# Collaborative arm with camera gripper

**Who and why**
- Small workshops load machines and pack parts by hand. They want a six-axis arm that works beside people without a fence and that a machinist can teach in minutes.

**Goals**
- Payload 7 kg, held in the gripper.
- Reach 1 m, from the shoulder axis to the gripped part.
- Every joint turns at least 140° each way, at 100°/s or more.
- Repeatability ±0.1 mm.
- The gripper sees its work with its own camera, takes parts up to 55 mm wide and keeps hold if power fails.
- The user leads the arm by hand and stores positions at the arm itself.
- Every joint notices unexpected contact. ISO 10218-1 and ISO/TS 15066 apply.

**Must fit**
- Bench plate: four M8 and two 8 mm dowels, all on a 150 mm circle.
- Tool face: ISO 9409-1-50-4-M6.
- Our control box: 48 V, 15 A (720 W), M23 connector at the foot.

**Limits**
- Two people lift it onto the bench: 30 kg at most, gripper included.
- The foot, with its connector, stays within a 230 mm circle.
- Upright mounting, indoors, with dust and daily wiping. No cables outside above the foot.
- A joint's electronics can be changed without recalibrating the arm.

**Business**
- 200 arms a year.
- Premium product: function comes before piece price, but cost still counts.
- We are a small robot builder with a machine shop. Tooling must pay back at this volume, and assembly is by hand at benches.

## Design

## What 7 kg at arm's length asks

The worst case is the arm stretched level. The links are 430 and 407 mm. The wrist adds 123 mm along one axis and 240 mm to the middle of the fingers, so √(123² + 240²) = 270 mm. The part then hangs 1,107 mm from the shoulder and asks 7 × 9.81 × 1.107 = 76 N m. With the arm's own weight I estimate 172 N m, still to be tested.

## Choices that set the layout

| Question | Chosen | Rejected, and why |
|---|---|---|
| Axes | Three parallel middle axes, then a wrist of three housings at right angles | Three wrist axes through one point: housings 150 mm long would need yokes or belts |
| Reducer | Strain wave gear | Planetary: one arcminute of backlash is 0.32 mm at the part |
| Feeling contact | Torque sensor at each output | Motor current: the shoulder gear may lose 66 N m, which hides 60 N at the hand |
| Joint sizes | Two: large for axes 1 to 3, small for 4 to 6 | Large everywhere: about 5 kg more at 0.85 m adds 42 N m, and 214 exceeds the shoulder's rating |
| Links | Drawn tube, 2 mm wall | Cast at the 3.4 mm wall of our housings: 1.7 times the weight |
| Gripper drive | Electric screw | Air: a hose through every joint, and lost pressure drops the part |

## Torque, axis by axis

Own weights are estimates. Motors give 1.6 N m (large) and 0.45 N m (small).

| Axis | Need, N m | Rated / peak | Motor × ratio, before losses | Brake × ratio |
|---|---|---|---|---|
| 1 base | acceleration only | 140 / 330 | 192 | 240 |
| 2 shoulder | 172 | 190 / 350 | 256 | 320 |
| 3 elbow | about 80 | 95 / 200 | 192 | 240 |
| 4 wrist 1 | about 21 | 30 / 60 | 45 | 50 |
| 5 wrist 2 | about 18 | 30 / 60 | 45 | 50 |
| 6 wrist 3 | off-centre parts | 28 / 57 | 45 | 50 |

The shoulder alone gets ratio 160; the other large joints have 120 and the wrists 100. Its rating needs 190 / 256 = 74% gear efficiency, which the maker's curves must show; otherwise the motor has to grow.

## One joint, built as a cartridge

From the output inward come torque sensor, crossed roller bearing, gear, motor, brake, two encoders and drive board. One ring of screws clamps bearing, spacer, gear and motor against a seat in the casting. Each piece is piloted on its neighbour, so the cartridge can be run in before it is housed.

The sensor's rim joins the next link straight to the bearing, so bending bypasses the gauges. Its hub hangs on four beams. At 350 N m each large beam takes 350 / 0.02875 / 4 = 3.0 kN, and shears at its 9 × 7 mm waist with 3,043 / 63 = 48 MPa on average and 72 at its middle, against a shear yield of about 290 for 7075-T6; fatigue at the window ends has to be worked out.

Links plug into each other and are held by radial countersunk screws. The large socket has 20 M5 at 5 kN, of which 17 kN in all closes the fit: 83 kN × 0.15 × 0.046 m = 570 N m before it slips, against a peak of 350. The small one holds about 125 N m against 60.

The output encoder reads behind the gear. Its 20 bits are 0.007 mm at the part.

## Links and foot

The upper tube is 100 × 2 mm. The shoulder's peak bends it at 350,000 × 50 / 739,500 = 24 MPa, or about 71 MPa beside a pin hole. The forearm is 73 × 2 mm and sees 26 MPa at 200 N m, or about 78 MPa beside a pin hole. Tube ends are bonded over 25 mm and pinned, which sets the axes parallel.

The foot's skirt is 192 mm across. A connector on its outside would reach 120 mm from the axis, beyond the 115 allowed. It therefore sits in a well and reaches 103 mm.

## A gripper that holds without power

A right-and-left-hand screw, Tr6×1.5, moves both jaws. Its lead angle is 5.2°, so it locks at any friction above about 0.09. A 2 mm key under a pad winds it open. I estimate 140 N at each fingertip; with rubber at friction 0.8 that holds 2 × 0.8 × 140 = 224 N against a weight of 69 N. That is dry: coolant can bring the friction below 69 / 280 = 0.25, where the part slides out. Heavy wet parts therefore need fingers shaped to carry them from below. While the jaws travel, the current is limited to 0.3 A, for an estimated 84 N at the facing of a blocked jaw, or 117 N at its block. Full force comes only at the taught width.

## Pieces for 200 arms a year

| Family | Material | Process and what it asks |
|---|---|---|
| Housings, elbow piece, foot | A356-T6 | Sand-cast; 3.4 mm housing walls, 4 mm in the foot; seats machined |
| Motor housings, front plates, spacers, tube ends, forearm root, collars, tool flange, adapter | 6061-T6 | Turned and drilled |
| Tubes | 6061-T6 | Sawn and drilled |
| Torque sensors | 7075-T6 | Turned, milled |
| Jaws, end plates | 7075-T6 | Milled, anodised |
| Gripper frame, camera bracket, heat bridges | 6061-T6 | Milled |
| Rotor shafts | 42CrMo4 | Turned, hardened under the seal, ground |
| Output shafts | 304 tube | Turned, ground, plated |
| Caps, shroud, neck | PC-ABS | Moulded; draft on walls and bosses |
| Board carriers | PA6-GF30 | Moulded |
| Pads | TPU | Moulded |
| Gap rings; keypad | EPDM; silicone | Pressed in moulds |
| Gripper shells, fingers, bore liners | PA12 | Laser-sintered, so no tool |
| Finger facings | NBR | Die-cut |
| Gripper gears; guide rods | Brass; hardened shafting | Hobbed; sawn |
| Boards | FR4 | Reflow-soldered |

Bought: motors, strain wave gears, bearings, brakes, encoders, gauges, seals, camera, gripper motor and its screw.

## Wires that only twist

Limited travel needs no slip rings. The harness runs through bores of 18 and 12 mm, and is tied on the axis at both ends of each. In a wrist it twists 180° over 128 mm. Two stop channels run along it, and either one takes away torque and drops the brakes. Large boards shed heat into the casting through an aluminium bridge.

## Building and servicing

Cartridges are finished on the bench, then the arm grows from the foot, link by link. The finished gripper bolts on with a long key through its open mouth. Gap rings, caps, pads and shroud close the arm. With the gripper off, the tool face is docked on a fixture to zero all six outputs.

To change a board, remove the cap, the heat bridge on a large joint, the plugs and three screws. The harness passes through the board's centre hole, so its tie is cut, and its plug housing comes off and is refitted. The encoder head keeps its own screws and dowel, so the zero stays.

## Check against the brief

| Target | Verdict |
|---|---|
| 7 kg | Missed for heavy wet parts, which can slide out: the fingers' ledges have to be worked out, to carry a part at any tilt of the hand and still let the jaws close. Dry parts are to be tested; the shoulder has 190 N m for an estimated 172, or about 185 if the arm weighs 25 kg; only a sum of the pieces' moments can settle so thin a margin |
| 1 m reach | Met: 1,107 mm at the part; the bare tool face reaches 982 |
| 140° each way | Met by the joints: 160° at the elbow, 180° elsewhere. Over a wide bench the shoulder misses it: the elbow meets the top with the upper arm about 18° below level, or 11° with the forearm raised, as the elbow piece's cap then swings down, √(108² + 55.5²) = 121 mm from the axis. There the foot needs a 260 mm pedestal, whose wall has to be worked out to be stiff enough for ±0.1 mm: 140° asks for a shoulder axis 430 × sin 50° + 121 = 450 mm up, and it stands at 200 |
| 100°/s | Met by each joint alone: 120°/s at the slowest. Missed with all three large joints at full rating, where the power limit leaves 92°/s at most at base and shoulder |
| ±0.1 mm | To be tested |
| 55 mm parts | Met: 65 mm between the facings |
| Own camera | Sees parts on approach. Missed for slim parts once held: the body hides the gripper's axis up to 34 × 32 / 8 = 136 mm from the lens, past the fingertips at 130; a lens further out has to be worked out |
| Grip without power | Missed: a well-greased screw may come close to the friction of 0.09 that it needs, above all under vibration. The gripper motor needs a spring-applied brake that holds without the screw's help and still yields to the key; its torque and room have to be worked out |
| Hand teaching | Two keys on the last housing; to be tested |
| Contact sensing, ISO standards | To be tested; the safety software is separate work |
| Bench, tool face, connector | Met: four 9 mm and two reamed 8 mm holes on 150 mm; four M6 on 50 mm round a 31.5 mm recess; M23 with three 8 A contacts a pole for 15 A |
| 720 W | Missed with all three large joints at full rating and speed, which deliver 940 W; the controller then slows all joints together to stay within 15 A. Even without losses that leaves 120 × 720 / 940 = 92°/s at base and shoulder; 100°/s asks 425 × 1.745 = 742 W before losses. Question to the buyer: may the box give more? |
| 30 kg | Estimated 22.2 kg; a piece-by-piece sum gives about 25. To be weighed |
| 230 mm circle | Met: 205 mm with the foot's socket; the cable's plug reaches further |
| Dust and wiping | Caps are sealed; to be tested. The gripper's mouth is open: its screw needs a wiper, its board a coating |
| No outside cables | Met: all run inside housings and tubes |
| Electronics change | Met for the drive boards; a new encoder head or gauge bridge needs calibrating, which misses the target. Question to the buyer: may these two be changed at our works? |
| Cost | Not costed; nor is it shown that the moulds pay back at 200 arms a year |

Weak spots that stay open:
- The arm's six joints have no hard stops; the controller limits their travel. It can't while a brake is released by key, and the harness may then tear: each joint needs a stop.
- The wrist brakes slip at about 0.5 × 100 / 0.27 = 185 N pushed at the fingers, and at less with a part held; a torque that holds parts yet frees a caught hand has to be worked out.
- The plain walls of the keypad housing and elbow piece may hide shrinkage, so the first castings get sectioned.

## Open points

The model that follows doesn't have these yet:
- Gripper brake and fingers for wet parts: both hold up release, since a part could fall on someone.
- Hard stops: hold up release.
- Lens further out, screw wiper, board coating and wrist brake torque: to be settled before release.
- Pedestal: holds up only arms for wide benches.

design.py (build123d, millimetres) builds the pieces and their assembly, and ends with product, the parts list, where each made piece names the folder of its shop programs. Its other words: bodies: what moves as one, the first standing still; joins: how the copies of a body hold; joints: a tree, each at 0 in the pose drawn; stops: copies that meet at the end of a range; couples: gears, screws, belts and cables; order: each copy with the way it comes from, and how far; show: about six seconds of the product at work; stands: false if it is held, hung or bolted down; mounted: what a wall, door or bench holds; yearly: how many are made in a year; spec: the ratings, loads, sizes and flows of such a product; drives: what moves each axis; tools: tool points with their payload; harnesses: wires and cables with their ends, holds and runs, cut to length; tolerances: datums, sizes and fits that matter, by piece. Part 1 of 4:

FILE: design.py
"""Six-axis collaborative arm with a camera gripper: 7 kg payload, 1 m reach."""

import math
from collections import namedtuple
from functools import cache

from build123d import *


# ---------------------------------------------------------------- sizes

HEADING = -44.5  # of axis 2, from +x
SHOULDER, ELBOW, WRIST_1, WRIST_2 = 41, 79, -48.5, -90
UPPER_ARM, FOREARM = 430, 407  # from axis to axis
FOOT_H = 135  # to the output face of joint 1

FIT = 0.02  # a side, off a pilot
SNUG = 0.005  # a side, off a pilot that centres the gear or a link
BOND = 0.2  # a side, off a spigot that is bonded into drawn tube
PRESS = 0.01  # a side, on a pressed shaft
BUSH_PRESS = 0.02  # a side, on a pressed bush or nut
LEAD = 0.5  # lead-in chamfer
GAP = 0.5  # between links that turn on each other
CAST_WALL = 3.4
COVER_WALL = 2.5
RING_W = 15  # gap ring, and the spigot under it
SINK = 0.4  # countersunk heads lie under a round face by this
DOWEL_D, DOWEL_L = 3, 8  # clocks each link
CAP_H, CAP_SEAT, CAP_SPIGOT = 7, 2.5, 1.2
CAP_ANGLES = (90, 210, 330)  # cap screws and board screws, from the branch
BRAKE_ANGLES = (60, 180, 300)
MOTOR_LEAD, BRAKE_LEAD, KEY_LEAD, ENCODER_LEAD = 150, 214, 245, 270  # where the leads leave
CORD, GROOVE_W, GROOVE_H = 2, 2, 1.3  # foam ring under each cap: solid rubber would bow the cap between its three screws
SCREW_SEAL_D, SCREW_SEAL_CORD, SCREW_SEAL_H = 3.5, 1, 0.8  # O-ring round each cap screw, and its height as squeezed
WIRE_WAY = 15  # notch in the gear seat
BEARING_W, RACE, SEAL_W, WASHER_H = 7, 1.9, 4, 0.8
PILOT_H, SHIM = 2.5, 0.15  # the pilots of the gear's rings, and the friction shim under the flexspline
GEAR_CORD, GEAR_GROOVE_W, GEAR_GROOVE_H = 1, 1.4, 0.75  # O-rings round the grease
HUB_CORD, HUB_GLAND_W, HUB_GLAND_H = 3, 3.4, 2.6  # O-ring that keeps the grease from the torque sensor's windows
GEAR_PIN_D, GEAR_PIN_ANGLE, CARTRIDGE_ANGLES, CARTRIDGE_SEAT = 4, 180, (90, 270), 8.5  # a dowel clocks gear and motor, and two screws make them one cartridge
TAIL_BEARING_R, TAIL_SEAT_R, TAIL_RACE, TAIL_BEARING_Z, TAIL_BEARING_W = 12.5, 16, 1.3, -0.5, 4  # 6705 in the read head
STACK_R, STANDOFF_H, PCB, CARRIER_H = 26.5, 8, 1.6, 13  # encoder and board stack
ENCODER_R, TRACK_R, HEAD_R, ENCODER_GAP, RING_SCREW_M, RING_SCREW_L = 22, 18.5, 30, 1, 2.5, 4
ROTOR_END, MOTOR_RING_SCREW_Z, OUTPUT_END, OUTPUT_RING_SCREW_Z = -3, -5, 8.5, 6.4  # from the read head
HEAD_ANGLES, HEAD_PIN_ANGLE, HEAD_PIN_L, HEAD_PIN_SEAT = (0, 120, 240), 30, 14, 4  # the read head's own screws, and its dowel
STANDOFF_ANGLES = (*CAP_ANGLES, *HEAD_ANGLES)
SHAFT_PRESS, SHAFT_FLAT, SHAFT_FLAT_L = 0.015, 0.2, 4  # output shaft: a side in the sensor's hub, and the flat for the encoder ring
BOARD_R, BOARD_HOLE_R, NOTCH_AT, NOTCH_R = 41, 10, 40.5, 6  # drive boards
LARGE_BOARD_R, LARGE_BOARD_FLAT = 47, -44.5
LUG_X, LUG_H, BRIDGE_Y, BRIDGE_W = -45.5, 10, 2, 20  # a lug in the large housing's rim takes the heat bridge
BRIDGE_FOOT, BRIDGE_T, BRIDGE_EAR, BRIDGE_END, GAP_PAD_T = (-32, -15), 8, 2.5, -51.5, 2.5
BRIDGE_SCREWS = [Vector(LUG_X - 3, BRIDGE_Y + y) for y in (-5, 5)]
NOTCH_ANGLES = (0, MOTOR_LEAD, ENCODER_LEAD)
BUNDLE_R, TONGUE_L = 3, 7  # the harness, and the tongues that it is tied to
PITCH = {2.5: 0.45, 3: 0.5, 4: 0.7, 5: 0.8, 6: 1}  # ISO 261
CLEAR = {2.5: 2.9, 3: 3.4, 4: 4.5, 5: 5.5, 6: 6.6, 8: 9}  # ISO 273
HEAD_CONE = 2.24  # ISO 10642: head over thread diameter


class Joint:
    """A joint's sizes. z runs from the housing's output face toward its cap, x along its branch."""

    def __init__(s):
        s.rim_z = s.length - CAP_H
        s.branch_end = s.reach - RING_W
        s.plate_z = s.seat_z - 2 * s.flange_t  # front plate, then the motor housing's flange
        s.spline_z = s.plate_z - s.spline_w
        s.cup_z = 1 + s.roller_w
        s.front_z = s.plate_z + 1.5 + SEAL_W  # front rotor bearing
        s.stack_end = s.stack_z + s.stack_l
        s.rear_z = s.stack_end + s.winding + 1  # rear rotor bearing
        s.brake_z = s.rear_z + BEARING_W + 2
        s.back_z = s.brake_z + s.brake_l
        s.head_z = s.back_z + STANDOFF_H
        s.board_z = s.head_z + PCB + CARRIER_H
        s.tail_z = s.head_z + OUTPUT_END
        s.cam_z = s.spline_z + 0.5 - s.cam_seal_w  # the wave generator's nose, which holds the inner seal
        s.plate_r = s.gear_r - 1.5
        s.dowel_r = (s.socket_r + s.rim_r) / 2
        s.window_w = s.roller_r - s.boss_r - 0.5
        s.beam_r = s.roller_r - s.window_w / 2
        s.cap_boss_r = s.cap_screw_r + 0.5
        s.groove_r = s.top_r - 2.25
        s.branch = Plane((s.reach, 0, s.centre), x_dir=(0, 0, 1), z_dir=(1, 0, 0)).location  # output face of the joint in its socket


class Large(Joint):
    name = "Large"
    r, top_r, cap_r, length, straight = 62, 57.5, 55.5, 173, 20
    branch_r, centre, reach = 60, 65, 89
    cap_screw_r = 50
    tube_r, collar_l = 50, 22
    spigot_r, socket_r, socket_h, link_n, link_m, link_l, link_z = 52, 46, 13, 20, 5, 12, -7.5  # the socket, and its radial screws under the gap ring
    rim_r, land_r, web_z, beam_w, rim_pcd, rim_n, rim_m, rim_l = 39.5, 39, -4.5, 9, 70, 12, 5, 14  # torque sensor
    gear_r, gear_pcd, gear_n, gear_m, gear_l, pin_l, cartridge_l = 56, 101, 12, 5, 60, 50, 45  # size 32
    seat_z, seat_l, seat_r, flange_t = 54, 10, 45.5, 4
    roller_r, roller_w, race_r = 31, 13, 40.5
    pitch_r, spline_w, spline_t, spline_r, spacer_r = 40.5, 16, 6, 44.5, 45
    nose_r, boss_r, boss_t, hub_pcd, hub_n, hub_m, hub_l = 14, 26, 4, 42, 12, 6, 14
    bore_r, shaft_r, hole_r, cam_seal_w = 9, 11, 12, 4  # cable bore, output shaft, the rotor shaft's bore and the seal between the two
    cam_r, lip_r, journal_r, magnet_r, tail_r, flat = 14, 14.5, 15, 16.5, 14, 0.8  # rotor shaft
    bearing_r, seal_r = 21, 19  # 6806
    stator_r, rotor_r, sleeve_r, stack_z, stack_l, winding, lead_r = 42.5, 26, 44.5, 61, 20, 6, 37
    brake_r, brake_l, brake_pcd, brake_screw = 39, 17, 70, 20


class Small(Joint):
    name = "Small"
    r, top_r, cap_r, length, straight = 49, 46.5, 44, 150, 45
    branch_r, centre, reach = 47.5, 52, 71
    cap_screw_r = 39
    tube_r, collar_l = 36.5, 21
    spigot_r, socket_r, socket_h, link_n, link_m, link_l, link_z = 39, 34, 12, 12, 4, 10, -7  # the socket, and its radial screws under the gap ring
    rim_r, land_r, web_z, beam_w, rim_pcd, rim_n, rim_m, rim_l = 28.5, 28, -3, 5, 48, 8, 4, 10  # torque sensor
    gear_r, gear_pcd, gear_n, gear_m, gear_l, pin_l, cartridge_l = 42.5, 75.5, 8, 4, 45, 40, 30  # size 20
    seat_z, seat_l, seat_r, flange_t = 39, 8, 33.5, 3.5
    roller_r, roller_w, race_r = 20.5, 10, 29.5
    pitch_r, spline_w, spline_t, spline_r, spacer_r = 25.5, 10, 3, 29.5, 33
    nose_r, boss_r, boss_t, hub_pcd, hub_n, hub_m, hub_l = 9.5, 16, 3, 25, 8, 4, 10
    bore_r, shaft_r, hole_r, cam_seal_w = 6, 8, 9, 3  # cable bore, output shaft, the rotor shaft's bore and the seal between the two
    cam_r, lip_r, journal_r, magnet_r, tail_r, flat = 11, 12, 12.5, 13.5, 11, 0.8  # rotor shaft
    bearing_r, seal_r = 18.5, 16  # 6805
    stator_r, rotor_r, sleeve_r, stack_z, stack_l, winding, lead_r = 27.5, 17, 29.5, 49.5, 16, 4, 23
    brake_r, brake_l, brake_pcd, brake_screw = 30, 12.5, 52, 16


LARGE, SMALL = Large(), Small()
TUBE_WALL, TUBE_STOP, TUBE_LAP = 2, 2, 25  # bonded lap
COLLAR_SCREW_Z, COLLAR_SCREW_L = -11, 6  # set screw
UPPER_TUBE_L = UPPER_ARM - 2 * (LARGE.reach + TUBE_STOP)
TUBE_PIN_D, TUBE_PIN_L, TUBE_PIN_Z = 2, 6, 2.2  # clocks each end in its tube, under the collar
ROOT_R, ROOT_T, ROOT_PILOT, ROOT_PCD, ROOT_SCREWS, NOSE_T = 47.5, 7, 6, 85, 8, 8  # the forearm's flange, and the elbow piece's wall under it
ROOT_FACE = TUBE_STOP - ROOT_T
FORE_TUBE_L = FOREARM - LARGE.centre - ROOT_T - SMALL.reach - TUBE_STOP
NOSE = Pos(0, 0, ROOT_FACE) * Rot(180, 0, 0)  # the forearm's root on the elbow piece
NECK_STEP_R, NECK_STEP, NECK_L = 52, 22, 37
NECK_SCREW = (53, 11)  # from the axis, and along it
PEG_D, PEG_DEPTH = 3.5, 4  # locates each neck half

SKIRT_R, SKIRT_H, CONE_R = 96, 62, 63
SHROUD_SCREWS = ((85, 32), (68, 95))  # from the axis, and high
SPLIT_SEAT = 5  # screw heads from the split of a pair of half shells
FLANGE_R, FLANGE_H, FLANGE_RISE, COLUMN_R, FOOT_WALL, FOOT_PCD, SPOT_D, SPOT_Z = 85, 8.5, 2.5, 63, 4, 150, 17, 7  # the casting is fed through the flange's rim
INLET_Y, INLET_Z, INLET_R, INLET_D, INLET_SQUARE = 78, 37, 20, 24, 22.6  # M23 flange socket; its lead's plug passes the hole
INLET_BOSS = INLET_Y - LARGE.spigot_r
LAND_R, LAND_H, WELL_R, WELL_Y = 83, 5.5, 18.8, INLET_Y + 0.3  # the shroud meets the foot only at machined faces

PAD_T, PAD_RIM, PAD_SUNK, PAD_WRAP = 1.8, 4.5, 0.6, 5.5
SPINE_CUT = 1.2  # a groove parts the wrist pad's spine from its upper rim
PAD_RIB, PAD_GROOVE_W, PAD_GROOVE_H, PAD_SLANT = 5, 1.6, 0.25, 40  # pitch along the housing, and the grooves between the ribs
ELBOW_PAD = (10, 163, 24, 4)  # from, to, corner, width of the smooth spine
WRIST_PAD = (12, 136, 21, 12)
KEYS = ((73, 13), (51, 6.5))  # along the housing, and radius
KEY_FLOOR, KEY_FLANGE, KEY_PCB, SWITCH_H = 43.5, 3, 1, 1.8  # pocket under the keys
KEY_WEB_W, KEY_WEB_T = 1.5, 0.45

TOOL_FACE, TOOL_RIM_R, TOOL_RECESS_R, TOOL_PCD, TOOL_PIN, TOOL_DEPTH = -25, 31.5, 15.75, 50, 6, 6.5  # ISO 9409-1-50-4-M6
TOOL_R, TOOL_RING = 47, TOOL_FACE + TOOL_DEPTH
TOOL_BORE_R, CONTACT_R, CONTACT_COLLAR, CONTACT_PCD, CONTACTS = 10, 12, 1.5, 14, 8  # spring contacts between flange and tool
ADAPTER_R, ADAPTER_Z = 39, -33
POD_KNEE, POD_END, POD_R, POD_BLEND = -58, -93, 44.5, 3
SLAB_TOP, SLAB_KNEE, SLAB_END, SLAB_FLARE = -29, -47, -122.5, 5
SLAB_X, SLAB_BULGE, SLAB_Y, SLAB_RIDGE, SHELL_WALL = 18, 26, 61, 63, 2
GRIP_PAD_X, GRIP_PAD_TOP, GRIP_PAD_END, GRIP_PAD_T = 16, -32, -119, 2.6
GRIP_RIB, GRIP_GROOVE = 4, 1.6
STUD_Z, STUD_D, STUD_HOLE, STUD_BARB = (-55, -108), 3.3, 3.5, 4.3  # the pads pull off, to reach the shell screws
EYES = ((-34, 0, 12), (-32, 17, 8), (-32, -17, 8))  # lens and lights: x, y, diameter
ROD_X, ROD_Z, ROD_D, ROD_SEAT = 8, -117, 8, 4
SCREW_Z, SCREW_D, SCREW_LEAD, SCREW_BEARING_D, SCREW_BEARING_W = -99.5, 6, 1.5, 11, 4  # Tr6x1.5 in two 694 bearings
MODULE, TEETH, GEAR_W, GEAR_Y, BACKLASH = 0.8, 24, 5, -50, 0.06
GEAR_BORE, GEAR_HUB_R, GEAR_HUB_L, GEAR_FLAT = 4, 5.5, 5, 1.5  # each gear's set screw bears on its shaft's flat
MOTOR_Z = SCREW_Z + MODULE * TEETH
MOTOR_R, MOTOR_L, MOTOR_SCREW_X = 11, 82, 8.5
FRAME_X, FRAME_Y, BEAM_TOP, BEAM_END, POST_Y, POST_W = 12, 53, -57, -67, 30, 12
MOTOR_PLATE = (-41.5, -37.5)
BEAM_Z = (BEAM_TOP + BEAM_END) / 2
END_T, END_LEDGE, END_SCREW_X, SHELL_SCREW_X, SHELL_SCREW_Z = 5.5, 1.5, 6.5, 8, (-74, -90)
BEAM_Y = FRAME_Y + END_LEDGE
JAW_X, JAW_OUT, JAW_SHORT, NUT_FACE, JAW_BLOCK, JAW_LONG, JAW_R = 15, 52, 40, 39, 33.5, 26, 3.3
JAW_TOP, SLEEVE_TOP, JAW_END = SCREW_Z + 7.5, ROD_Z + 6.3, ROD_Z - 7
TANG_X, TANG_T, TANG_END, TANG_ROOT_R = 7, 8, -156, 1.5  # the grip bends the tang at its root, which is rounded
FINGER_IN, FINGER_ROOT, FINGER_TIP, FINGER_END = 32.5, 57, 38.5, -220
FINGER_X, FINGER_TIP_X, FINGER_SCREW_Z, FINGER_SEAT = 13, 11, (-138, -151), 50.5
FACING_X, FACING_TOP, FACING_END, FACING_R, FACING_T, FACING_PROUD = 9.5, -157, FINGER_END + 1.5, 4.5, 1.5, 0.3  # rubber let into each gripping face
STROKE = 32.5
CAMERA_BACK, CAMERA_FRONT, CAMERA_TOP, CAMERA_SCREW_Y = -26, -40, -55, 6
TOOL_BOARD_X, TOOL_BOARD_W, TOOL_BOARD_TOP, TOOL_BOARD_END, TOOL_BOARD_SCREW = 24, 68, -51, -90, 30  # clear of the tool screws, which go in from between the fingers


# ---------------------------------------------------------------- sketches and holes

Bore = namedtuple("Bore", "at along d depth kind sink", defaults=("clear", 0))
"""kind: clear (through), flat (flat floor), point (the drill's cone), ream (blind), ream through, tap (blind), tap through."""
UP, DOWN = Vector(0, 0, 1), Vector(0, 0, -1)


def polar(r, angle, z=0):
    return Vector(r * math.cos(math.radians(angle)), r * math.sin(math.radians(angle)), z)


def spaced(n):
    """n angles at even steps, none of them on +x."""
    return [(k + 0.5) * 360 / n for k in range(n)]


def moved(place, bores):
    return [b._replace(at=(place * Pos(b.at)).position, along=(place * Pos(b.along)).position - place.position) for b in bores]


def chamfered(points):
    """A closed outline of (r, z); a third number chamfers that corner."""
    out = []
    for k, p in enumerate(points):
        near = (points[k - 1], points[(k + 1) % len(points)]) if len(p) == 3 else ()
        out += [tuple(p[i] + (q[i] - p[i]) * p[2] / math.dist(p[:2], q[:2]) for i in (0, 1)) for q in near] or [p]
    return out


def half_section(points):
    with BuildSketch(Plane.XZ) as sketch:
        with BuildLine():
            Polyline(*chamfered(points), close=True)
        make_face()
    return sketch.sketch


def ring_outline(inner, outer, z0, z1, edge=0):
    return [(*p, edge) if edge and p[0] else p for p in ((inner, z0), (outer, z0), (outer, z1), (inner, z1))]


def ring_section(*sizes):
    return half_section(ring_outline(*sizes))


def rounded(plane, points, radius=0):
    with BuildSketch(plane) as sketch:
        with BuildLine():
            Polyline(*points, close=True)
        make_face()
        if radius:
            fillet(sketch.vertices(), radius)
    return sketch.sketch


def corners(x0, x1, y0, y1):
    return [(x0, y0), (x1, y0), (x1, y1), (x0, y1)]


def across(y):
    """A sketch plane with x and z as they are, at that y."""
    return Plane.XZ.offset(-y)


def drilled(bores):
    """The room that the holes take. A blind thread is drilled three pitches deeper, a blind reamed hole 1 deeper."""
    rooms = []
    for b in bores:
        r = b.d / 2
        mouth = [(b.sink / 2, 0), (r, b.sink / 2 - r)] if b.sink else [(r, 0)]
        under, more = (PITCH[b.d] / 2, 3 * PITCH[b.d]) if b.kind == "tap" else (0.1, 1) if b.kind == "ream" else (0, 0)
        floor = [(r - under, b.depth), (r - under, b.depth + more)] if more else []
        face = half_section([(0, 0), *mouth, (r, b.depth), *floor, (0, b.depth + (0.3 * b.d if b.kind == "point" else more))]).face()
        rooms.append(Plane(b.at, z_dir=b.along).location * Solid.revolve(face, 360, Axis.Z))
    return rooms


def turned(outline, bores=()):
    with BuildPart() as part:
        revolve(half_section(outline), Axis.Z)
        if bores:
            add(drilled(bores), mode=Mode.SUBTRACT)
    return part.part


def gear_screw_bores(j, z, depth):
    return [Bore(polar(j.gear_pcd / 2, a, z), UP, CLEAR[j.gear_m], depth) for a in spaced(j.gear_n)]


def cartridge_bores(j, z, depth, d=CLEAR[3], kind="clear"):
    return [Bore(polar(j.gear_pcd / 2, a, z), UP, d, depth, kind) for a in CARTRIDGE_ANGLES]


def gear_pin_bore(j, z, depth, d=GEAR_PIN_D + 0.3, kind="clear"):
    return Bore(polar(j.gear_pcd / 2, GEAR_PIN_ANGLE, z), UP, d, depth, kind)


def gear_bores(j, z, depth):
    return [*gear_screw_bores(j, z, depth), *cartridge_bores(j, z, depth), gear_pin_bore(j, z, depth)]


def hub_bores(j, z, depth):
    return [Bore(polar(j.hub_pcd / 2, a, z), UP, CLEAR[j.hub_m], depth) for a in spaced(j.hub_n)]


def sensor_screw_bores(j, z, depth):
    return [Bore(polar(j.rim_pcd / 2, a, z), UP, CLEAR[j.rim_m], depth) for a in spaced(j.rim_n)]


def socket_bores(j):
    """Countersunk radial holes and the dowel's seat, in a socket whose joint has its output face at z = 0."""
    sink = HEAD_CONE * j.link_m + 2 * SINK
    return [*(Bore(polar(j.spigot_r, a, j.link_z), polar(-1, a), CLEAR[j.link_m], j.spigot_r - j.socket_r + 1, sink=sink) for a in spaced(j.link_n)),
            Bore(Vector(j.dowel_r, 0, -j.socket_h), DOWN, DOWEL_D - 2 * PRESS, DOWEL_L / 2, "ream")]


def plug_bores(j):
    """Their mates, in the rim that sits in the socket."""
    return [*(Bore(polar(j.socket_r, a, j.link_z), polar(-1, a), j.link_m, j.socket_r - j.rim_r + 0.5, "tap through") for a in spaced(j.link_n)),
            Bore(Vector(j.dowel_r, 0, -j.socket_h), UP, DOWEL_D + 0.1, DOWEL_L / 2 + 0.5, "ream")]


# ---------------------------------------------------------------- housings

LEDGE = 6.5  # floor of a socket


def barrel_section(j, grown=0, z0=0, z1=None):
    """Half section of a housing's barrel: straight, then narrowing in a long arc."""
    with BuildSketch(Plane.XZ) as sketch:
        with BuildLine():
            Polyline((j.r + grown, j.straight), (j.r + grown, 0), (0, 0), (0, j.rim_z), (j.top_r + grown, j.rim_z))
            Bezier((j.r + grown, j.straight), (j.r + grown, (j.straight + j.rim_z) / 2), (j.top_r + grown, j.rim_z))
        make_face()
        if z0 or z1:
            Polygon(*corners(0, 2 * j.r, z0, z1), align=None, mode=Mode.INTERSECT)
    return sketch.sketch


@cache
def tee(j):
    """The outside that all housings of a size share: barrel, blended branch and spigot."""
    with BuildPart() as part:
        revolve(barrel_section(j).rotate(Axis.Z, 180), Axis.Z)
        with BuildSketch(Plane(j.branch).offset(-RING_W)):
            Circle(j.branch_r)
        extrude(amount=-j.branch_end)
        fillet([e for e in part.edges().filter_by(GeomType.BSPLINE) if e.center().X > 0], 2)
        revolve(j.branch * ring_section(0, j.spigot_r, -RING_W, -GAP), j.branch.z_axis)
    return part.part


def socket_room(j, stock=0):
    """Half section of a socket and the opening in its floor."""
    mouth = [(j.socket_r - stock, 0)] if stock else [(j.socket_r, -GAP - LEAD), (j.socket_r + LEAD + GAP, 0)]
    floor = -j.socket_h + stock
    return half_section([(0, -j.socket_h - LEDGE - 1), (j.rim_r - 2, -j.socket_h - LEDGE - 1), (j.rim_r - 2, floor), (j.socket_r - stock, floor), *mouth, (0, 0)])


def bridge_lug(stock=0):
    with BuildPart() as part:
        extrude(rounded(Plane.XY.offset(LARGE.rim_z + stock), corners(-LARGE.r, LUG_X, BRIDGE_Y - BRIDGE_W / 2, BRIDGE_Y + BRIDGE_W / 2), 2), amount=LUG_H + stock, dir=DOWN)
    return part.part


LUG_BORES = [Bore(p + UP * LARGE.rim_z, DOWN, 3, 6.5, "tap") for p in BRIDGE_SCREWS]


@cache
def tee_room(j, geared=True, keyed=False, stock=0):
    """The room inside a housing; with stock, as it is cast."""
    inside = j.r - CAST_WALL
    with BuildPart() as part:
        revolve(barrel_section(j, -CAST_WALL, 4.5 if geared else NOSE_T, j.rim_z - 5).rotate(Axis.Z, 180), Axis.Z)
        revolve(ring_section(0, j.top_r - 4.5, j.rim_z - 6, j.rim_z), Axis.Z)
        branch = [(0, -j.reach), (j.branch_r - CAST_WALL, -j.reach), (j.branch_r - CAST_WALL, -j.socket_h - LEDGE, 2), (0, -j.socket_h - LEDGE)]
        revolve(j.branch * half_section(branch), j.branch.z_axis)
        revolve(j.branch * socket_room(j, stock), j.branch.z_axis)
        if geared:
            seat, bore = j.seat_z - stock, j.gear_r - stock
            with BuildPart(mode=Mode.SUBTRACT):  # the gear's seat, notched for the harness
                revolve(half_section([(j.seat_r, seat), (bore, seat), (j.gear_r, j.seat_z - 3), (inside + 1, j.seat_z - 6), (inside + 1, j.seat_z + j.seat_l), (j.seat_r, j.seat_z + j.seat_l)]), Axis.Z)
                with Locations((j.r, 0, j.seat_z)):
                    Box(j.r, WIRE_WAY, 4 * j.seat_l, mode=Mode.SUBTRACT)
            revolve(half_section([(bore, 0), (inside + 1, 0), (inside + 1, j.cup_z + 4), (bore, j.cup_z + 2)]), Axis.Z, mode=Mode.SUBTRACT)  # the bearing's land
            mouth = [(bore, 0)] if stock else [(bore + LEAD, 0), (bore, LEAD)]
            revolve(half_section([(0, 0), *mouth, (bore, 6), (0, 6)]), Axis.Z)
        else:
            bore = SMALL.socket_r - stock
            mouth = [(bore, 0)] if stock else [(bore + LEAD, 0), (bore, LEAD)]
            revolve(half_section([(0, 0), *mouth, (bore, NOSE_T + 1), (0, NOSE_T + 1)]), Axis.Z)
            revolve(half_section([(inside - 4, NOSE_T - 1), (inside + 1, NOSE_T - 1), (inside + 1, NOSE_T + 6)]).rotate(Axis.Z, 180), Axis.Z, mode=Mode.SUBTRACT)  # a haunch from the end wall into the barrel
        with Locations(*(polar(j.cap_boss_r, a, j.rim_z - 7) for a in CAP_ANGLES)):
            Cylinder(5, 14, mode=Mode.SUBTRACT)
        if geared and j is LARGE:
            add(bridge_lug(), mode=Mode.SUBTRACT)
        if keyed:  # metal behind the key pocket
            extrude(rounded(Plane.YZ.offset(3 - KEY_FLOOR), corners(-19, 19, j.seat_z + 2, KEYS[0][0] + 20), 3), amount=-8, dir=(1, 0, 0), mode=Mode.SUBTRACT)
    return part.part


def seat_bores(j):
    return [*(b._replace(d=j.gear_m, kind="tap through") for b in gear_screw_bores(j, j.seat_z, j.seat_l)), gear_pin_bore(j, j.seat_z, j.seat_l)]


def rim_bores(j):
    return [b for a in CAP_ANGLES for b in (Bore(polar(j.cap_screw_r, a, j.rim_z), DOWN, 6, CAP_SPIGOT + SCREW_SEAL_H, "flat"), Bore(polar(j.cap_screw_r, a, j.rim_z), DOWN, 3, 9, "tap"))]


def keyhole(plane, grown):
    """The outline round both keys; the plane's y runs along the housing."""
    (z0, r0), (z1, r1) = KEYS
    with BuildSketch(plane) as sketch:
        with Locations((0, z0)):
            Circle(r0 + grown)
        with Locations((0, (z0 + z1) / 2)):
            SlotCenterToCenter(z0 - z1, 2 * (r1 + grown), rotation=90)
    return sketch.sketch


KEY_PLANE = Plane((-KEY_FLOOR, 0, 0), x_dir=(0, -1, 0), z_dir=(-1, 0, 0))
KEY_WINDOW = Bore(Vector(-KEY_FLOOR, 0, KEYS[0][0] + 3), Vector(1, 0, 0), 16, 3.5, "flat")  # for the key board's plug


def housing(j, keyed=False):
    with BuildPart() as part:
        add(tee(j))
        add(tee_room(j, keyed=keyed), mode=Mode.SUBTRACT)
        revolve(ring_section(j.groove_r - GROOVE_W / 2, j.groove_r + GROOVE_W / 2, j.rim_z - GROOVE_H, j.rim_z), Axis.Z, mode=Mode.SUBTRACT)
        add(drilled(seat_bores(j) + rim_bores(j) + moved(j.branch, socket_bores(j)) + (LUG_BORES if j is LARGE else [])), mode=Mode.SUBTRACT)
        if keyed:
            extrude(keyhole(KEY_PLANE, KEY_FLANGE), amount=10, mode=Mode.SUBTRACT)
            add(drilled([KEY_WINDOW]), mode=Mode.SUBTRACT)
    return part.part


def make_large_housing():
    return housing(LARGE)


def make_small_housing():
    return housing(SMALL)


def make_keypad_housing():
    return housing(SMALL, keyed=True)


NOSE_BORES = [*(Bore(polar(ROOT_PCD / 2, a), UP, 5, NOSE_T, "tap through") for a in spaced(ROOT_SCREWS)), Bore(polar(ROOT_PCD / 2, 0), UP, DOWEL_D - 2 * PRESS, DOWEL_L / 2, "ream")]


def make_elbow_piece():
    j = LARGE
    with BuildPart() as part:
        add(tee(j))
        add(tee_room(j, geared=False), mode=Mode.SUBTRACT)
        revolve(ring_section(j.groove_r - GROOVE_W / 2, j.groove_r + GROOVE_W / 2, j.rim_z - GROOVE_H, j.rim_z), Axis.Z, mode=Mode.SUBTRACT)
        add(drilled(rim_bores(j) + moved(j.branch, socket_bores(j)) + NOSE_BORES), mode=Mode.SUBTRACT)
    return part.part


def cap(j):
    ceiling = CAP_H - COVER_WALL
    with BuildPart() as part:
        revolve(half_section([(0, 0), (j.top_r, 0), (j.top_r - 0.05, 1.5), (j.cap_r, CAP_H), (0, CAP_H)]), Axis.Z)
        fillet(part.edges().sort_by(Axis.Z)[-1], 0.8)
        revolve(half_section([(0, 0), (j.top_r - 3.2, 0), (j.top_r - 4.5, ceiling, 0.8), (0, ceiling)]), Axis.Z, mode=Mode.SUBTRACT)
        with Locations(*(polar(j.cap_screw_r, a) for a in CAP_ANGLES)):
            Cone(4.4, 4.6, ceiling + 0.5, align=(Align.CENTER, Align.CENTER, Align.MIN))
            Cone(2.7, 2.8, CAP_SPIGOT, align=(Align.CENTER, Align.CENTER, Align.MAX))
            Cylinder(CLEAR[3] / 2, 2 * CAP_H, mode=Mode.SUBTRACT)
        with Locations(*(polar(j.cap_screw_r, a, CAP_SEAT) for a in CAP_ANGLES)):
            Cone(2.95, 3.05, CAP_H - CAP_SEAT, align=(Align.CENTER, Align.CENTER, Align.MIN), mode=Mode.SUBTRACT)
    return part.part


def make_large_cap():
    return cap(LARGE)


def make_small_cap():
    return cap(SMALL)


def gap_ring(j):
    """Its foot is made 2.5% under size and grips the spigot behind the screws; its lip runs on the next housing's face."""
    lip, bore = 3, round(0.975 * j.spigot_r, 1)
    return turned([(bore, -RING_W), (j.branch_r, -RING_W), (j.r, 0), (j.r - 1, 0), (j.r - lip - 0.2, -1.5), (j.branch_r - lip + 0.3, lip - RING_W, 1), (bore, lip - RING_W)])


def make_large_gap_ring():
    return gap_ring(LARGE)


def make_small_gap_ring():
    return gap_ring(SMALL)


# ---------------------------------------------------------------- foot

FOOT_TOP = Pos(0, 0, FOOT_H)
INLET = Plane((0, INLET_Y, INLET_Z), x_dir=(1, 0, 0), z_dir=(0, 1, 0)).location
INLET_SCREWS = [polar(INLET_SQUARE / math.sqrt(2), a) for a in spaced(4)]
FLANGE_ROOT = FLANGE_H + FLANGE_RISE
FOOT_BORES = [*(Bore(polar(FOOT_PCD / 2, a), UP, CLEAR[8], FLANGE_ROOT) for a in spaced(4)),
              *(Bore(polar(FOOT_PCD / 2, a), UP, 8, FLANGE_ROOT, "ream through") for a in (0, 180))]
SPOT_FACES = [Bore(polar(FOOT_PCD / 2, a, FLANGE_ROOT), DOWN, SPOT_D, FLANGE_ROOT - SPOT_Z, "flat") for a in spaced(4)]
INLET_BORES = moved(INLET, [Bore(Vector(), DOWN, INLET_D, INLET_BOSS), *(Bore(p, DOWN, 3, 6, "tap") for p in INLET_SCREWS)])
FOOT_LEDGE = FOOT_H - LARGE.socket_h - LEDGE
FOOT_OUTSIDE = [(FLANGE_R, FLANGE_H), (COLUMN_R, FLANGE_ROOT, 3), (LARGE.spigot_r, FOOT_LEDGE), (LARGE.spigot_r, FOOT_H - GAP)]
FOOT_INSIDE = [(COLUMN_R - FOOT_WALL + 1, 0), (LARGE.spigot_r - FOOT_WALL, FOOT_LEDGE, 3), (0, FOOT_LEDGE)]


def inlet_boss(stock=0):
    return INLET * half_section([(0, -INLET_BOSS), (INLET_R + 0.9, -INLET_BOSS), (INLET_R - stock / 20, stock), (0, stock)])


def make_foot():
    with BuildPart() as part:
        revolve(half_section([(0, 0), (FLANGE_R, 0), *FOOT_OUTSIDE, (0, FOOT_H - GAP)]), Axis.Z)
        revolve(inlet_boss(), INLET.z_axis)
        revolve(half_section([(0, 0), *FOOT_INSIDE]), Axis.Z, mode=Mode.SUBTRACT)
        revolve(FOOT_TOP * socket_room(LARGE), Axis.Z, mode=Mode.SUBTRACT)
        revolve(ring_section(LAND_R, FLANGE_R + 1, LAND_H, FLANGE_ROOT), Axis.Z, mode=Mode.SUBTRACT)
        add(drilled(FOOT_BORES + SPOT_FACES + INLET_BORES + moved(FOOT_TOP, socket_bores(LARGE))), mode=Mode.SUBTRACT)
    return part.part


def along_y(x, z, side, points):
    """A half section about a line square to the split y = 0, in the half on that side; and that line."""
    place = Plane((x, 0, z), x_dir=(0, 0, 1), z_dir=(0, side, 0)).location
    return place * half_section(points), place.z_axis


SPLIT_BOSS = [(0, 0), (4.6, 0), (5.4, 60), (0, 60)]
SPLIT_COUNTERBORE = [(0, 0), (CLEAR[3] / 2 + 0.05, 0), (CLEAR[3] / 2, SPLIT_SEAT - 1), (CLEAR[3] / 2, SPLIT_SEAT), (3, SPLIT_SEAT), (3.7, 70), (0, 70)]
INSERT_BOSS = [(0, 0), (3.5, 0), (4.1, 60), (0, 60)]
INSERT_HOLE, HOLE_FLOOR = [(0, 0), (2, 0), (1.95, 5), (1.45, 60), (0, 60)], 1.8  # cored down to the wall


def shroud(side):
    """Two halves close round the foot and hide its bolts. Their lip and rib slope, for draft."""
    top, w, grip = FOOT_H - GAP, COVER_WALL, LARGE.spigot_r + 0.1
    outside = [(SKIRT_R, 0.2), (SKIRT_R, SKIRT_H), (CONE_R, top - 0.6), (grip, top)]
    with BuildPart() as part:
        revolve(half_section([(SKIRT_R - w, 0), *outside, (grip, top - 1.8), (CONE_R - 1.3, top - 3), (SKIRT_R - w, SKIRT_H - 0.5),
                              (SKIRT_R - w, LAND_H + 2.2), (LAND_R + 0.5, LAND_H + 1.6), (LAND_R + 0.5, LAND_H + 0.3), (SKIRT_R - w, LAND_H - 0.3)]), Axis.Z)
        screws = [(s * x, z) for x, z in SHROUD_SCREWS for s in (1, -1)]
        for x, z in screws:
            revolve(*along_y(x, z, side, SPLIT_BOSS if side < 0 else INSERT_BOSS))
        if side > 0:  # a well for the plug; round the socket's flange, it keeps the shroud from turning
            revolve(*along_y(0, INLET_Z, 1, [(0, WELL_Y), (WELL_R + 1.8, WELL_Y), (WELL_R + 2.4, SKIRT_R + 1), (0, SKIRT_R + 1)]))
        revolve(half_section([(0, 0), (SKIRT_R - w, 0), *outside, (0, top)]), Axis.Z, mode=Mode.INTERSECT)
        split(bisect_by=Plane.XZ, keep=Keep.TOP if side < 0 else Keep.BOTTOM)
        with BuildPart(mode=Mode.SUBTRACT):
            for x, z in screws:
                revolve(*along_y(x, z, side, SPLIT_COUNTERBORE if side < 0 else INSERT_HOLE))
            if side > 0:
                revolve(half_section([(0, 0), *((r - HOLE_FLOOR, z) for r, z in outside), (0, top)]), Axis.Z, mode=Mode.INTERSECT)
        if side > 0:
            revolve(*along_y(0, INLET_Z, 1, [(0, WELL_Y), (WELL_R, WELL_Y), (WELL_R - 0.5, SKIRT_R + 1), (0, SKIRT_R + 1)]), mode=Mode.SUBTRACT)
    return part.part


def make_front_shroud():
    return shroud(-1)


def make_rear_shroud():
    return shroud(1)


# ---------------------------------------------------------------- tubes

def lap_outline(j):
    lap, top = j.tube_r - TUBE_WALL - BOND, TUBE_STOP + TUBE_LAP
    return [(lap, TUBE_STOP), (lap, top, LEAD), (lap - 2, top, LEAD), (lap - 2, TUBE_STOP + 6), (j.rim_r, TUBE_STOP)]


def lap_pin_bore(j):
    lap = j.tube_r - TUBE_WALL - BOND
    return Bore(Vector(lap, 0, TUBE_STOP + TUBE_PIN_Z), Vector(-1, 0, 0), TUBE_PIN_D - 2 * PRESS, lap - j.rim_r, "ream through")


def tube_end_outline(j):
    return [(j.rim_r, -j.socket_h, LEAD), (j.socket_r - SNUG, -j.socket_h, LEAD), (j.socket_r - SNUG, 0), (j.tube_r - 0.05, 0), (j.tube_r - 0.05, TUBE_STOP), *lap_outline(j)]


def tube_end_bores(j):
    return [*plug_bores(j), lap_pin_bore(j)]


def make_upper_tube_end():
    return turned(tube_end_outline(LARGE), tube_end_bores(LARGE))


def make_forearm_tube_end():
    return turned(tube_end_outline(SMALL), tube_end_bores(SMALL))


ROOT_OUTLINE = [(SMALL.rim_r, ROOT_FACE - ROOT_PILOT, LEAD), (SMALL.socket_r - FIT, ROOT_FACE - ROOT_PILOT, LEAD), (SMALL.socket_r - FIT, ROOT_FACE), (ROOT_R, ROOT_FACE, 0.3), (ROOT_R, TUBE_STOP, 0.3), *lap_outline(SMALL)]
ROOT_BORES = [*(Bore(polar(ROOT_PCD / 2, a, ROOT_FACE), UP, CLEAR[5], ROOT_T) for a in spaced(ROOT_SCREWS)), Bore(polar(ROOT_PCD / 2, 0, ROOT_FACE), UP, DOWEL_D + 0.1, DOWEL_L / 2 + 0.5, "ream"),
              *(Bore(polar(ROOT_R, a, ROOT_FACE + ROOT_T / 2), polar(-1, a), PEG_D, PEG_DEPTH, "point") for a in (90, 270)), lap_pin_bore(SMALL)]


def make_forearm_root():
    """A flange screwed flat on the elbow piece: the elbow's peak torque adds 1.2 kN to a screw that is tightened to 5."""
    return turned(ROOT_OUTLINE, ROOT_BORES)


def tube_bores(j, length):
    return [Bore(Vector(j.tube_r, 0, z), Vector(-1, 0, 0), TUBE_PIN_D + 0.1, TUBE_WALL + 0.1) for z in (TUBE_PIN_Z, length - TUBE_PIN_Z)]


def arm_tube(j, length):
    """Its two pin holes lie on one line, and so set the axes at its ends parallel."""
    return turned(ring_outline(j.tube_r - TUBE_WALL, j.tube_r, 0, length), tube_bores(j, length))


def make_upper_tube():
    return arm_tube(LARGE, UPPER_TUBE_L)


def make_forearm_tube():
    return arm_tube(SMALL, FORE_TUBE_L)


def collar_outline(j):
    """It slides along the tube and over the link screws."""
    end = j.collar_l - RING_W
    return [(j.spigot_r + 0.1, -RING_W, LEAD), (j.branch_r, -RING_W), (j.branch_r, 1 - RING_W), (j.tube_r + 1.8, end, LEAD), (j.tube_r + 0.3, end), (j.tube_r + 0.3, 0, 0.3), (j.spigot_r + 0.1, 0)]


def collar_bores(j):
    """A spot face, and the set screw's thread."""
    face, inward = j.spigot_r + COLLAR_SCREW_L, Vector(-1, 0, 0)
    return [Bore(Vector(j.branch_r, 0, COLLAR_SCREW_Z), inward, 4, j.branch_r - face, "flat"), Bore(Vector(face, 0, COLLAR_SCREW_Z), inward, 3, COLLAR_SCREW_L, "tap through")]


def make_upper_collar():
    return turned(collar_outline(LARGE), collar_bores(LARGE))


def make_forearm_collar():
    return turned(collar_outline(SMALL), collar_bores(SMALL))


MOUNT_H, MOUNT_Z = 3.5, -5


def make_tie_mount(j):
    """Its foam tape follows the tube end's bore."""
    with BuildPart() as part:
        extrude(rounded(Plane.XZ, corners(j.rim_r - MOUNT_H, j.rim_r + 1, MOUNT_Z - 6, MOUNT_Z + 6)), amount=4, both=True)
        extrude(rounded(Plane.XZ, corners(j.rim_r - MOUNT_H + 1, j.rim_r - 1, MOUNT_Z - 2, MOUNT_Z + 2)), amount=4, both=True, mode=Mode.SUBTRACT)
        Cylinder(j.rim_r, 4 * j.socket_h, rotation=(0, 0, 180), mode=Mode.INTERSECT)
    return part.part


def make_neck_half():
    """z runs from the elbow piece's face along the forearm. Two alike close round the tube, each with a peg in the forearm's root."""
    x, z = NECK_SCREW
    w, tube = COVER_WALL, SMALL.tube_r + 0.1
    outside = [(LARGE.r - w, 0), (LARGE.r, 0.2), (LARGE.r, 1.5), (NECK_STEP_R + 0.8, NECK_STEP - 0.2), (NECK_STEP_R, NECK_STEP), (NECK_STEP_R - 0.3, NECK_STEP + 1), (tube + 1.5, NECK_L - 0.2), (tube, NECK_L)]
    with BuildPart() as part:
        revolve(half_section([*outside, (tube, NECK_L - 2.3), (NECK_STEP_R - w + 0.3, NECK_STEP - 0.8)]), Axis.Z)
        revolve(*along_y(x, z, 1, SPLIT_BOSS))
        revolve(*along_y(-x, z, 1, INSERT_BOSS))
        peg = ROOT_R - PEG_DEPTH + 1
        revolve(*along_y(0, ROOT_T / 2, 1, [(0, peg), (PEG_D / 2 - 0.1, peg, 0.3), (PEG_D / 2 + 0.15, LARGE.r), (0, LARGE.r)]))
        revolve(half_section([(0, 0), *outside, (0, NECK_L)]), Axis.Z, mode=Mode.INTERSECT)
        split(bisect_by=Plane.XZ, keep=Keep.BOTTOM)
        revolve(*along_y(x, z, 1, SPLIT_COUNTERBORE), mode=Mode.SUBTRACT)
        with BuildPart(mode=Mode.SUBTRACT):
            revolve(*along_y(-x, z, 1, INSERT_HOLE))
            revolve(half_section([(0, 0), *((r - HOLE_FLOOR, h) for r, h in outside), (0, NECK_L)]), Axis.Z, mode=Mode.INTERSECT)
    return part.part


# ---------------------------------------------------------------- pads and keys

def pad_outline(j, sizes, inset):
    """Seen along y: the pad wraps a little over half the barrel, with cut corners."""
    z0, z1, x, cut = sizes[0] + inset, sizes[1] - inset, PAD_WRAP - inset, sizes[2] - 0.6 * inset
    return rounded(Plane.XZ, [(-2 * j.r, z0), (x - cut, z0), (x, z0 + cut), (x, z1 - cut), (x - cut, z1), (-2 * j.r, z1)], 12 - inset)


def pad_ribs(j, length):
    """Seen along x: chevrons that slant away from the spine."""
    half, rib = j.r + PAD_T, PAD_RIB - PAD_GROOVE_W
    rise = half * math.tan(math.radians(PAD_SLANT))
    with BuildSketch(Plane.YZ) as sketch:
        with Locations(*((0, z + 0.3) for z in range(-6 * PAD_RIB, length, PAD_RIB))):
            Polygon((0, 0), (half, rise), (half, rise + rib), (0, rib), (-half, rise + rib), (-half, rise), align=None)
    return sketch.sketch


def pad(j, sizes, keys=()):
    """A raised rim and spine round two sunk fields. The wrist's fields are ribbed for the hand; the elbow's fine grain is etched into the mould"""
    with BuildPart() as part:
        revolve(barrel_section(j, PAD_T), Axis.Z)
        revolve(barrel_section(j), Axis.Z, mode=Mode.SUBTRACT)
        extrude(pad_outline(j, sizes, 0), amount=2 * j.r, both=True, mode=Mode.INTERSECT)
        for z, r in keys:
            with Locations((-j.r, 0, z)):
                Cylinder(r + 0.5, j.r, rotation=(0, 90, 0), mode=Mode.SUBTRACT)
        with BuildPart(mode=Mode.SUBTRACT):
            extrude(pad_outline(j, sizes, PAD_RIM), amount=2 * j.r, both=True)
            Box(6 * j.r, sizes[3], sizes[1] - (PAD_RIM + SPINE_CUT if keys else 0), align=(Align.CENTER, Align.CENTER, Align.MIN), mode=Mode.SUBTRACT)
            for z, r in keys:
                with Locations((0, 0, z)):
                    Cylinder(r + PAD_RIM + 0.5, 6 * j.r, rotation=(0, 90, 0), mode=Mode.SUBTRACT)
            revolve(barrel_section(j, PAD_T - PAD_SUNK), Axis.Z, mode=Mode.SUBTRACT)
            if keys:
                with BuildPart(mode=Mode.SUBTRACT):
                    revolve(barrel_section(j, PAD_T - PAD_SUNK + PAD_GROOVE_H), Axis.Z)
                    extrude(pad_ribs(j, sizes[1]), amount=2 * j.r, both=True, mode=Mode.INTERSECT)
    return part.part


def make_elbow_pad():
    return pad(LARGE, ELBOW_PAD)


def make_wrist_pad():
    return pad(SMALL, WRIST_PAD, KEYS)


def make_keypad():
    """Each key hangs over its switch on a thin web."""
    base = KEY_PLANE.offset(KEY_PCB)
    with BuildPart() as part:
        extrude(keyhole(base, KEY_FLANGE - 0.3), amount=10)
        revolve(barrel_section(SMALL), Axis.Z, mode=Mode.INTERSECT)
        with BuildPart():
            for z, r in KEYS:
                with Locations(base.location * Pos(0, z)):
                    Cone(r + 0.2, r - 0.4, 10, align=(Align.CENTER, Align.CENTER, Align.MIN))
            revolve(barrel_section(SMALL, PAD_T + 0.4), Axis.Z, mode=Mode.INTERSECT)
        with BuildPart(mode=Mode.SUBTRACT):  # room for the switches, and a groove up to the web
            extrude(keyhole(base, KEY_WEB_W + 0.2), amount=10)
            revolve(barrel_section(SMALL, -KEY_WEB_T), Axis.Z, mode=Mode.INTERSECT)
            for z, r in KEYS:
                with Locations(base.location * Pos(0, z, SWITCH_H)):
                    Cone(r - 0.1, r + 0.3, 10, align=(Align.CENTER, Align.CENTER, Align.MIN), mode=Mode.SUBTRACT)
    return part.part


def make_key_board():
    with BuildPart() as part:
        extrude(keyhole(Plane.XY, KEY_FLANGE - 0.5), amount=KEY_PCB)
    return part.part


# ---------------------------------------------------------------- made pieces of a joint, all

def motor_housing_outline(j):
    z0, floor = j.seat_z - j.flange_t, j.rear_z + BEARING_W + WASHER_H
    return [(j.stator_r, z0, LEAD), (j.plate_r, z0, 0.3), (j.plate_r, j.seat_z, LEAD), (j.sleeve_r, j.seat_z), (j.sleeve_r, j.brake_z, LEAD), (j.bearing_r - 3, j.brake_z),
            (j.bearing_r - 3, floor), (j.bearing_r, floor), (j.bearing_r, j.rear_z, LEAD), (j.stator_r - 0.6, j.rear_z), (j.stator_r - 0.6, j.stack_end), (j.stator_r, j.stack_end)]


def motor_housing_bores(j):
    flange = j, j.seat_z - j.flange_t, j.flange_t
    return [*gear_screw_bores(*flange), *cartridge_bores(*flange, 3, "tap through"), gear_pin_bore(*flange), Bore(polar(j.lead_r, MOTOR_LEAD, j.brake_z), DOWN, 7, j.brake_z - j.rear_z),
            *(Bore(polar(j.brake_pcd / 2, a, j.brake_z), DOWN, 3, 6, "tap") for a in BRAKE_ANGLES)]

def make_large_motor_housing():
    return turned(motor_housing_outline(LARGE), motor_housing_bores(LARGE))


def make_small_motor_housing():
    return turned(motor_housing_outline(SMALL), motor_housing_bores(SMALL))


def front_plate_outline(j):
    """Its rim sits in the circular spline, and is cut in one chucking with the bearing's seat. The bearing is bonded in, and takes the wave generator's thrust both ways."""
    z0, z1, top, seat = j.plate_z, j.plate_z + j.flange_t, j.front_z + BEARING_W, j.bearing_r
    return [(j.journal_r + 1, z0), (j.plate_r - SNUG, z0, 0.3), (j.plate_r - SNUG, z1, 0.3), (j.stator_r - SNUG, z1), (j.stator_r - SNUG, z1 + 2, LEAD), (j.bearing_r + 3, z1 + 2), (j.bearing_r + 3, top, LEAD),
            (seat, top, LEAD), (seat, j.front_z), (j.seal_r, j.front_z, 0.3), (j.seal_r, z0 + 1), (j.journal_r + 1, z0 + 1)]


def front_plate_bores(j):
    return gear_bores(j, j.plate_z, j.flange_t)


def make_large_front_plate():
    return turned(front_plate_outline(LARGE), front_plate_bores(LARGE))


def make_small_front_plate():
    return turned(front_plate_outline(SMALL), front_plate_bores(SMALL))


def spacer_outline(j):
    """One bore takes the pilots of bearing and circular spline, with an O-ring at each end."""
    z0, z1, groove = j.cup_z, j.plate_z - j.spline_t, j.spacer_r + GEAR_GROOVE_W
    return [(j.spacer_r, z0 + GEAR_GROOVE_H), (groove, z0 + GEAR_GROOVE_H), (groove, z0), (j.plate_r, z0, 0.3), (j.plate_r, z1, 0.3), (groove, z1), (groove, z1 - GEAR_GROOVE_H), (j.spacer_r, z1 - GEAR_GROOVE_H)]


def spacer_bores(j):
    through = j, j.cup_z, j.plate_z - j.spline_t - j.cup_z
    return [*gear_screw_bores(*through), *cartridge_bores(*through), gear_pin_bore(*through, GEAR_PIN_D - 2 * PRESS, "ream through")]


def make_large_spacer():
    return turned(spacer_outline(LARGE), spacer_bores(LARGE))


def make_small_spacer():
    return turned(spacer_outline(SMALL), spacer_bores(SMALL))


def journals(j):
    """The seats of the front and the rear bearing."""
    return (j.front_z, j.front_z + BEARING_W), (j.rear_z, j.rear_z + BEARING_W + 1)


def seal_land(j):
    """Where its cone begins, and where the lip's track begins and ends. The cone leads the seal on, and stops the wave generator; the front bearing passes the track 0.5 clear."""
    cone = j.plate_z - 1.3
    return cone, cone + j.lip_r - j.cam_r, j.front_z - LEAD


def rotor_shaft_outline(j, stock=0):
    z0, z1, journal, cam, end = j.spline_z + 1, j.head_z + ROTOR_END, j.journal_r + PRESS / 2 + stock, j.cam_r - SNUG + stock, j.tail_r - FIT / 2
    (seat, shoulder), (_, tail) = journals(j)
    cone, *track = seal_land(j)
    return [(j.hole_r, z0), (cam, z0, LEAD), (cam, cone), *((j.lip_r + stock, z) for z in track), (journal, seat), (journal, shoulder), (j.journal_r + 1.5, shoulder), (j.magnet_r + 1.5, j.stack_z - 1),
            (j.magnet_r + 1.5, j.stack_z), (j.magnet_r - FIT, j.stack_z), (j.magnet_r - FIT, j.rear_z, 0.3), (journal, j.rear_z), (journal, tail, 0.3), (end, tail), (end, z1, 0.3), (j.hole_r, z1)]


def shaft_flats(j):
    """For the wave generator, and for the brake's hub and the encoder ring: from the axis, from z, to z."""
    return [(j.cam_r - j.flat - FIT, j.spline_z, j.plate_z - 2), (j.tail_r - j.flat - FIT, j.brake_z, j.head_z)]


def rotor_shaft(j):
    with BuildPart() as part:
        revolve(half_section(rotor_shaft_outline(j)), Axis.Z)
        for x, z0, z1 in shaft_flats(j):
            extrude(rounded(Plane.XZ, corners(x, x + 3, z0, z1)), amount=j.journal_r, both=True, mode=Mode.SUBTRACT)
    return part.part


def make_large_rotor_shaft():
    return rotor_shaft(LARGE)


def make_small_rotor_shaft():
    return rotor_shaft(SMALL)


SENSOR_BACK, SENSOR_SEAT, SHAFT_Z = 1 - GAP, 2.5, 2  # the back of the sensor's rim, its face on the bearing, and where the output shaft begins


def output_shaft_outline(j, stock=0):
    """Seat and tail are ground in one holding, and plated up to their fits; the chamfer leads the tail through the inner seal."""
    seat, r = j.shaft_r + SHAFT_PRESS + stock, j.shaft_r - FIT + stock
    return [(j.shaft_r - 1, SHAFT_Z), (seat, SHAFT_Z, 0.3), (seat, j.cup_z), (r, j.cup_z), (r, j.tail_z, LEAD), (j.shaft_r - 1, j.tail_z)]


def output_shaft(j):
    """It is pressed into the sensor's hub, whose bore is cut in one chucking with its seat on the crossed roller bearing. The encoder ring's set screw bears on the flat."""
    with BuildPart() as part:
        revolve(half_section(output_shaft_outline(j)), Axis.Z)
        extrude(rounded(Plane.XZ, corners(j.shaft_r - SHAFT_FLAT, j.shaft_r + 1, j.tail_z - SHAFT_FLAT_L, j.tail_z)), amount=j.shaft_r, both=True, mode=Mode.SUBTRACT)
    return part.part


def make_large_output_shaft():
    return output_shaft(LARGE)


def make_small_output_shaft():
    return output_shaft(SMALL)


def sensor_outline(j):
    face, nose = j.cup_z - SHIM, j.cup_z + j.boss_t - 0.5
    return [(j.shaft_r - 1, j.web_z, LEAD), (j.rim_r, j.web_z), (j.rim_r, -j.socket_h, 0.3), (j.socket_r - SNUG, -j.socket_h, LEAD), (j.socket_r - SNUG, SENSOR_BACK, 0.3), (j.land_r - SNUG, SENSOR_BACK),
            (j.land_r - SNUG, SENSOR_SEAT, 0.3), (j.boss_r, SENSOR_SEAT), (j.boss_r, face, 0.3), (j.nose_r - SNUG, face), (j.nose_r - SNUG, nose, 0.3), (j.shaft_r, nose, 0.3), (j.shaft_r, SHAFT_Z), (j.shaft_r - 1, SHAFT_Z)]


def sensor_bores(j):
    thread = j.hub_l - j.boss_t + 1.5 * PITCH[j.hub_m]
    return [*sensor_screw_bores(j, j.web_z, SENSOR_SEAT - j.web_z), *plug_bores(j), *(b._replace(d=j.hub_m, along=DOWN, kind="tap") for b in hub_bores(j, j.cup_z - SHIM, thread))]


def sensor_window(j):
    """One of four curved slots that leave the beams: its width, and the angle at which its middle line starts."""
    return j.window_w, math.degrees(math.asin((j.window_w + j.beam_w) / 2 / j.beam_r))


def torque_sensor(j):
    """Its rim joins the next link straight to the crossed roller bearing. Its hub hangs free in the bearing's bore and carries the flexspline, so the four gauged beams bear torque alone."""
    width, start = sensor_window(j)
    with BuildPart() as part:
        revolve(half_section(sensor_outline(j)), Axis.Z)
        with BuildSketch(Plane.XY.offset(j.web_z)):
            with PolarLocations(0, 4):
                SlotArc(Edge.make_circle(j.beam_r, start_angle=start, end_angle=90 - start), width)
        extrude(amount=SENSOR_SEAT - j.web_z, dir=UP, mode=Mode.SUBTRACT)
        add(drilled(sensor_bores(j)), mode=Mode.SUBTRACT)
    return part.part


def make_large_torque_sensor():
    return torque_sensor(LARGE)


def make_small_torque_sensor():
    return torque_sensor(SMALL)


LINER_FLANGE = 1.5


def bore_liner(j):
    """Its tongue takes the tie that makes the harness turn with the output."""
    face = j.web_z - LINER_FLANGE
    with BuildPart() as part:
        revolve(half_section([(j.bore_r, face), (j.shaft_r + 1.5, face), (j.shaft_r + 1.5, j.web_z), (j.shaft_r - 1.2, j.web_z), (j.shaft_r - 1.2, j.tail_z + 0.3, 0.3), (j.bore_r, j.tail_z + 0.3)]), Axis.Z)
        tongue = [(-j.shaft_r, j.web_z - 0.2), (-BUNDLE_R, j.web_z - 0.2), (-BUNDLE_R, j.web_z - TONGUE_L), (-BUNDLE_R - 2, j.web_z - TONGUE_L), (-BUNDLE_R - 2, face - 0.5), (-j.shaft_r, face - 0.5)]
        extrude(rounded(Plane.XZ, tongue), amount=2, both=True)
    return part.part


def make_large_bore_liner():
    return bore_liner(LARGE)


def make_small_bore_liner():
    return bore_liner(SMALL)


DECK_Z, DECK_T = OUTPUT_END - PCB + 1.1, 2


def make_board_carrier():
    """Three legs between read head and drive board, and a tongue through the board for the harness's rear tie."""
    legs = [(CLEAR[3] / 2, 0), (3.2, 0), (3.35, DECK_Z), (3.2, CARRIER_H), (CLEAR[3] / 2, CARRIER_H), (1.6, DECK_Z)]
    with BuildPart() as part:
        with BuildSketch(Plane.XY.offset(DECK_Z)):
            Circle(BOARD_HOLE_R + 3)
            with PolarLocations(STACK_R / 2 - 1, 3, CAP_ANGLES[0]):
                Rectangle(STACK_R - 2, 5)
            Circle(BOARD_HOLE_R - 1, mode=Mode.SUBTRACT)
            Polygon(*corners(-BOARD_HOLE_R, -BUNDLE_R, -2, 2), align=None)
        extrude(amount=DECK_T)
        extrude(rounded(Plane.XY.offset(DECK_Z + DECK_T), corners(-BUNDLE_R - 2.5, -BUNDLE_R, -2, 2)), amount=CARRIER_H + PCB + TONGUE_L - DECK_Z - DECK_T, taper=0.7)
        with Locations(*(polar(STACK_R, a) for a in CAP_ANGLES)):
            add(turned(legs))
    return part.part


def drive_board(r):
    with BuildPart() as part:
        with BuildSketch():
            Circle(r)
            Polygon(*corners(LARGE_BOARD_FLAT, 2 * r, -2 * r, 2 * r), align=None, mode=Mode.INTERSECT)  # to pass the heat bridge's lug
            Circle(BOARD_HOLE_R, mode=Mode.SUBTRACT)
            for start, angles in ((NOTCH_AT, NOTCH_ANGLES), (SMALL.cap_boss_r, CAP_ANGLES)):  # for leads, and to pass the cast bosses
                for a in angles:
                    with Locations(polar(start + NOTCH_R, a)):
                        SlotCenterToCenter(2 * NOTCH_R, 2 * NOTCH_R, rotation=a, mode=Mode.SUBTRACT)
            with Locations(*(polar(STACK_R, a) for a in CAP_ANGLES)):
                Circle(1.6, mode=Mode.SUBTRACT)
        extrude(amount=PCB)
    return part.part


def make_large_drive_board():
    return drive_board(LARGE_BOARD_R)


def make_small_drive_board():
    return drive_board(BOARD_R)


def make_end_drive_board():
    return drive_board(BOARD_R)


BRIDGE_SOLE = LARGE.board_z + PCB + GAP_PAD_T
BRIDGE_SIDE = across(BRIDGE_Y - BRIDGE_W / 2)
BRIDGE_BORES = [Bore(p + UP * (LARGE.rim_z + BRIDGE_EAR), DOWN, CLEAR[3], BRIDGE_EAR) for p in BRIDGE_SCREWS]
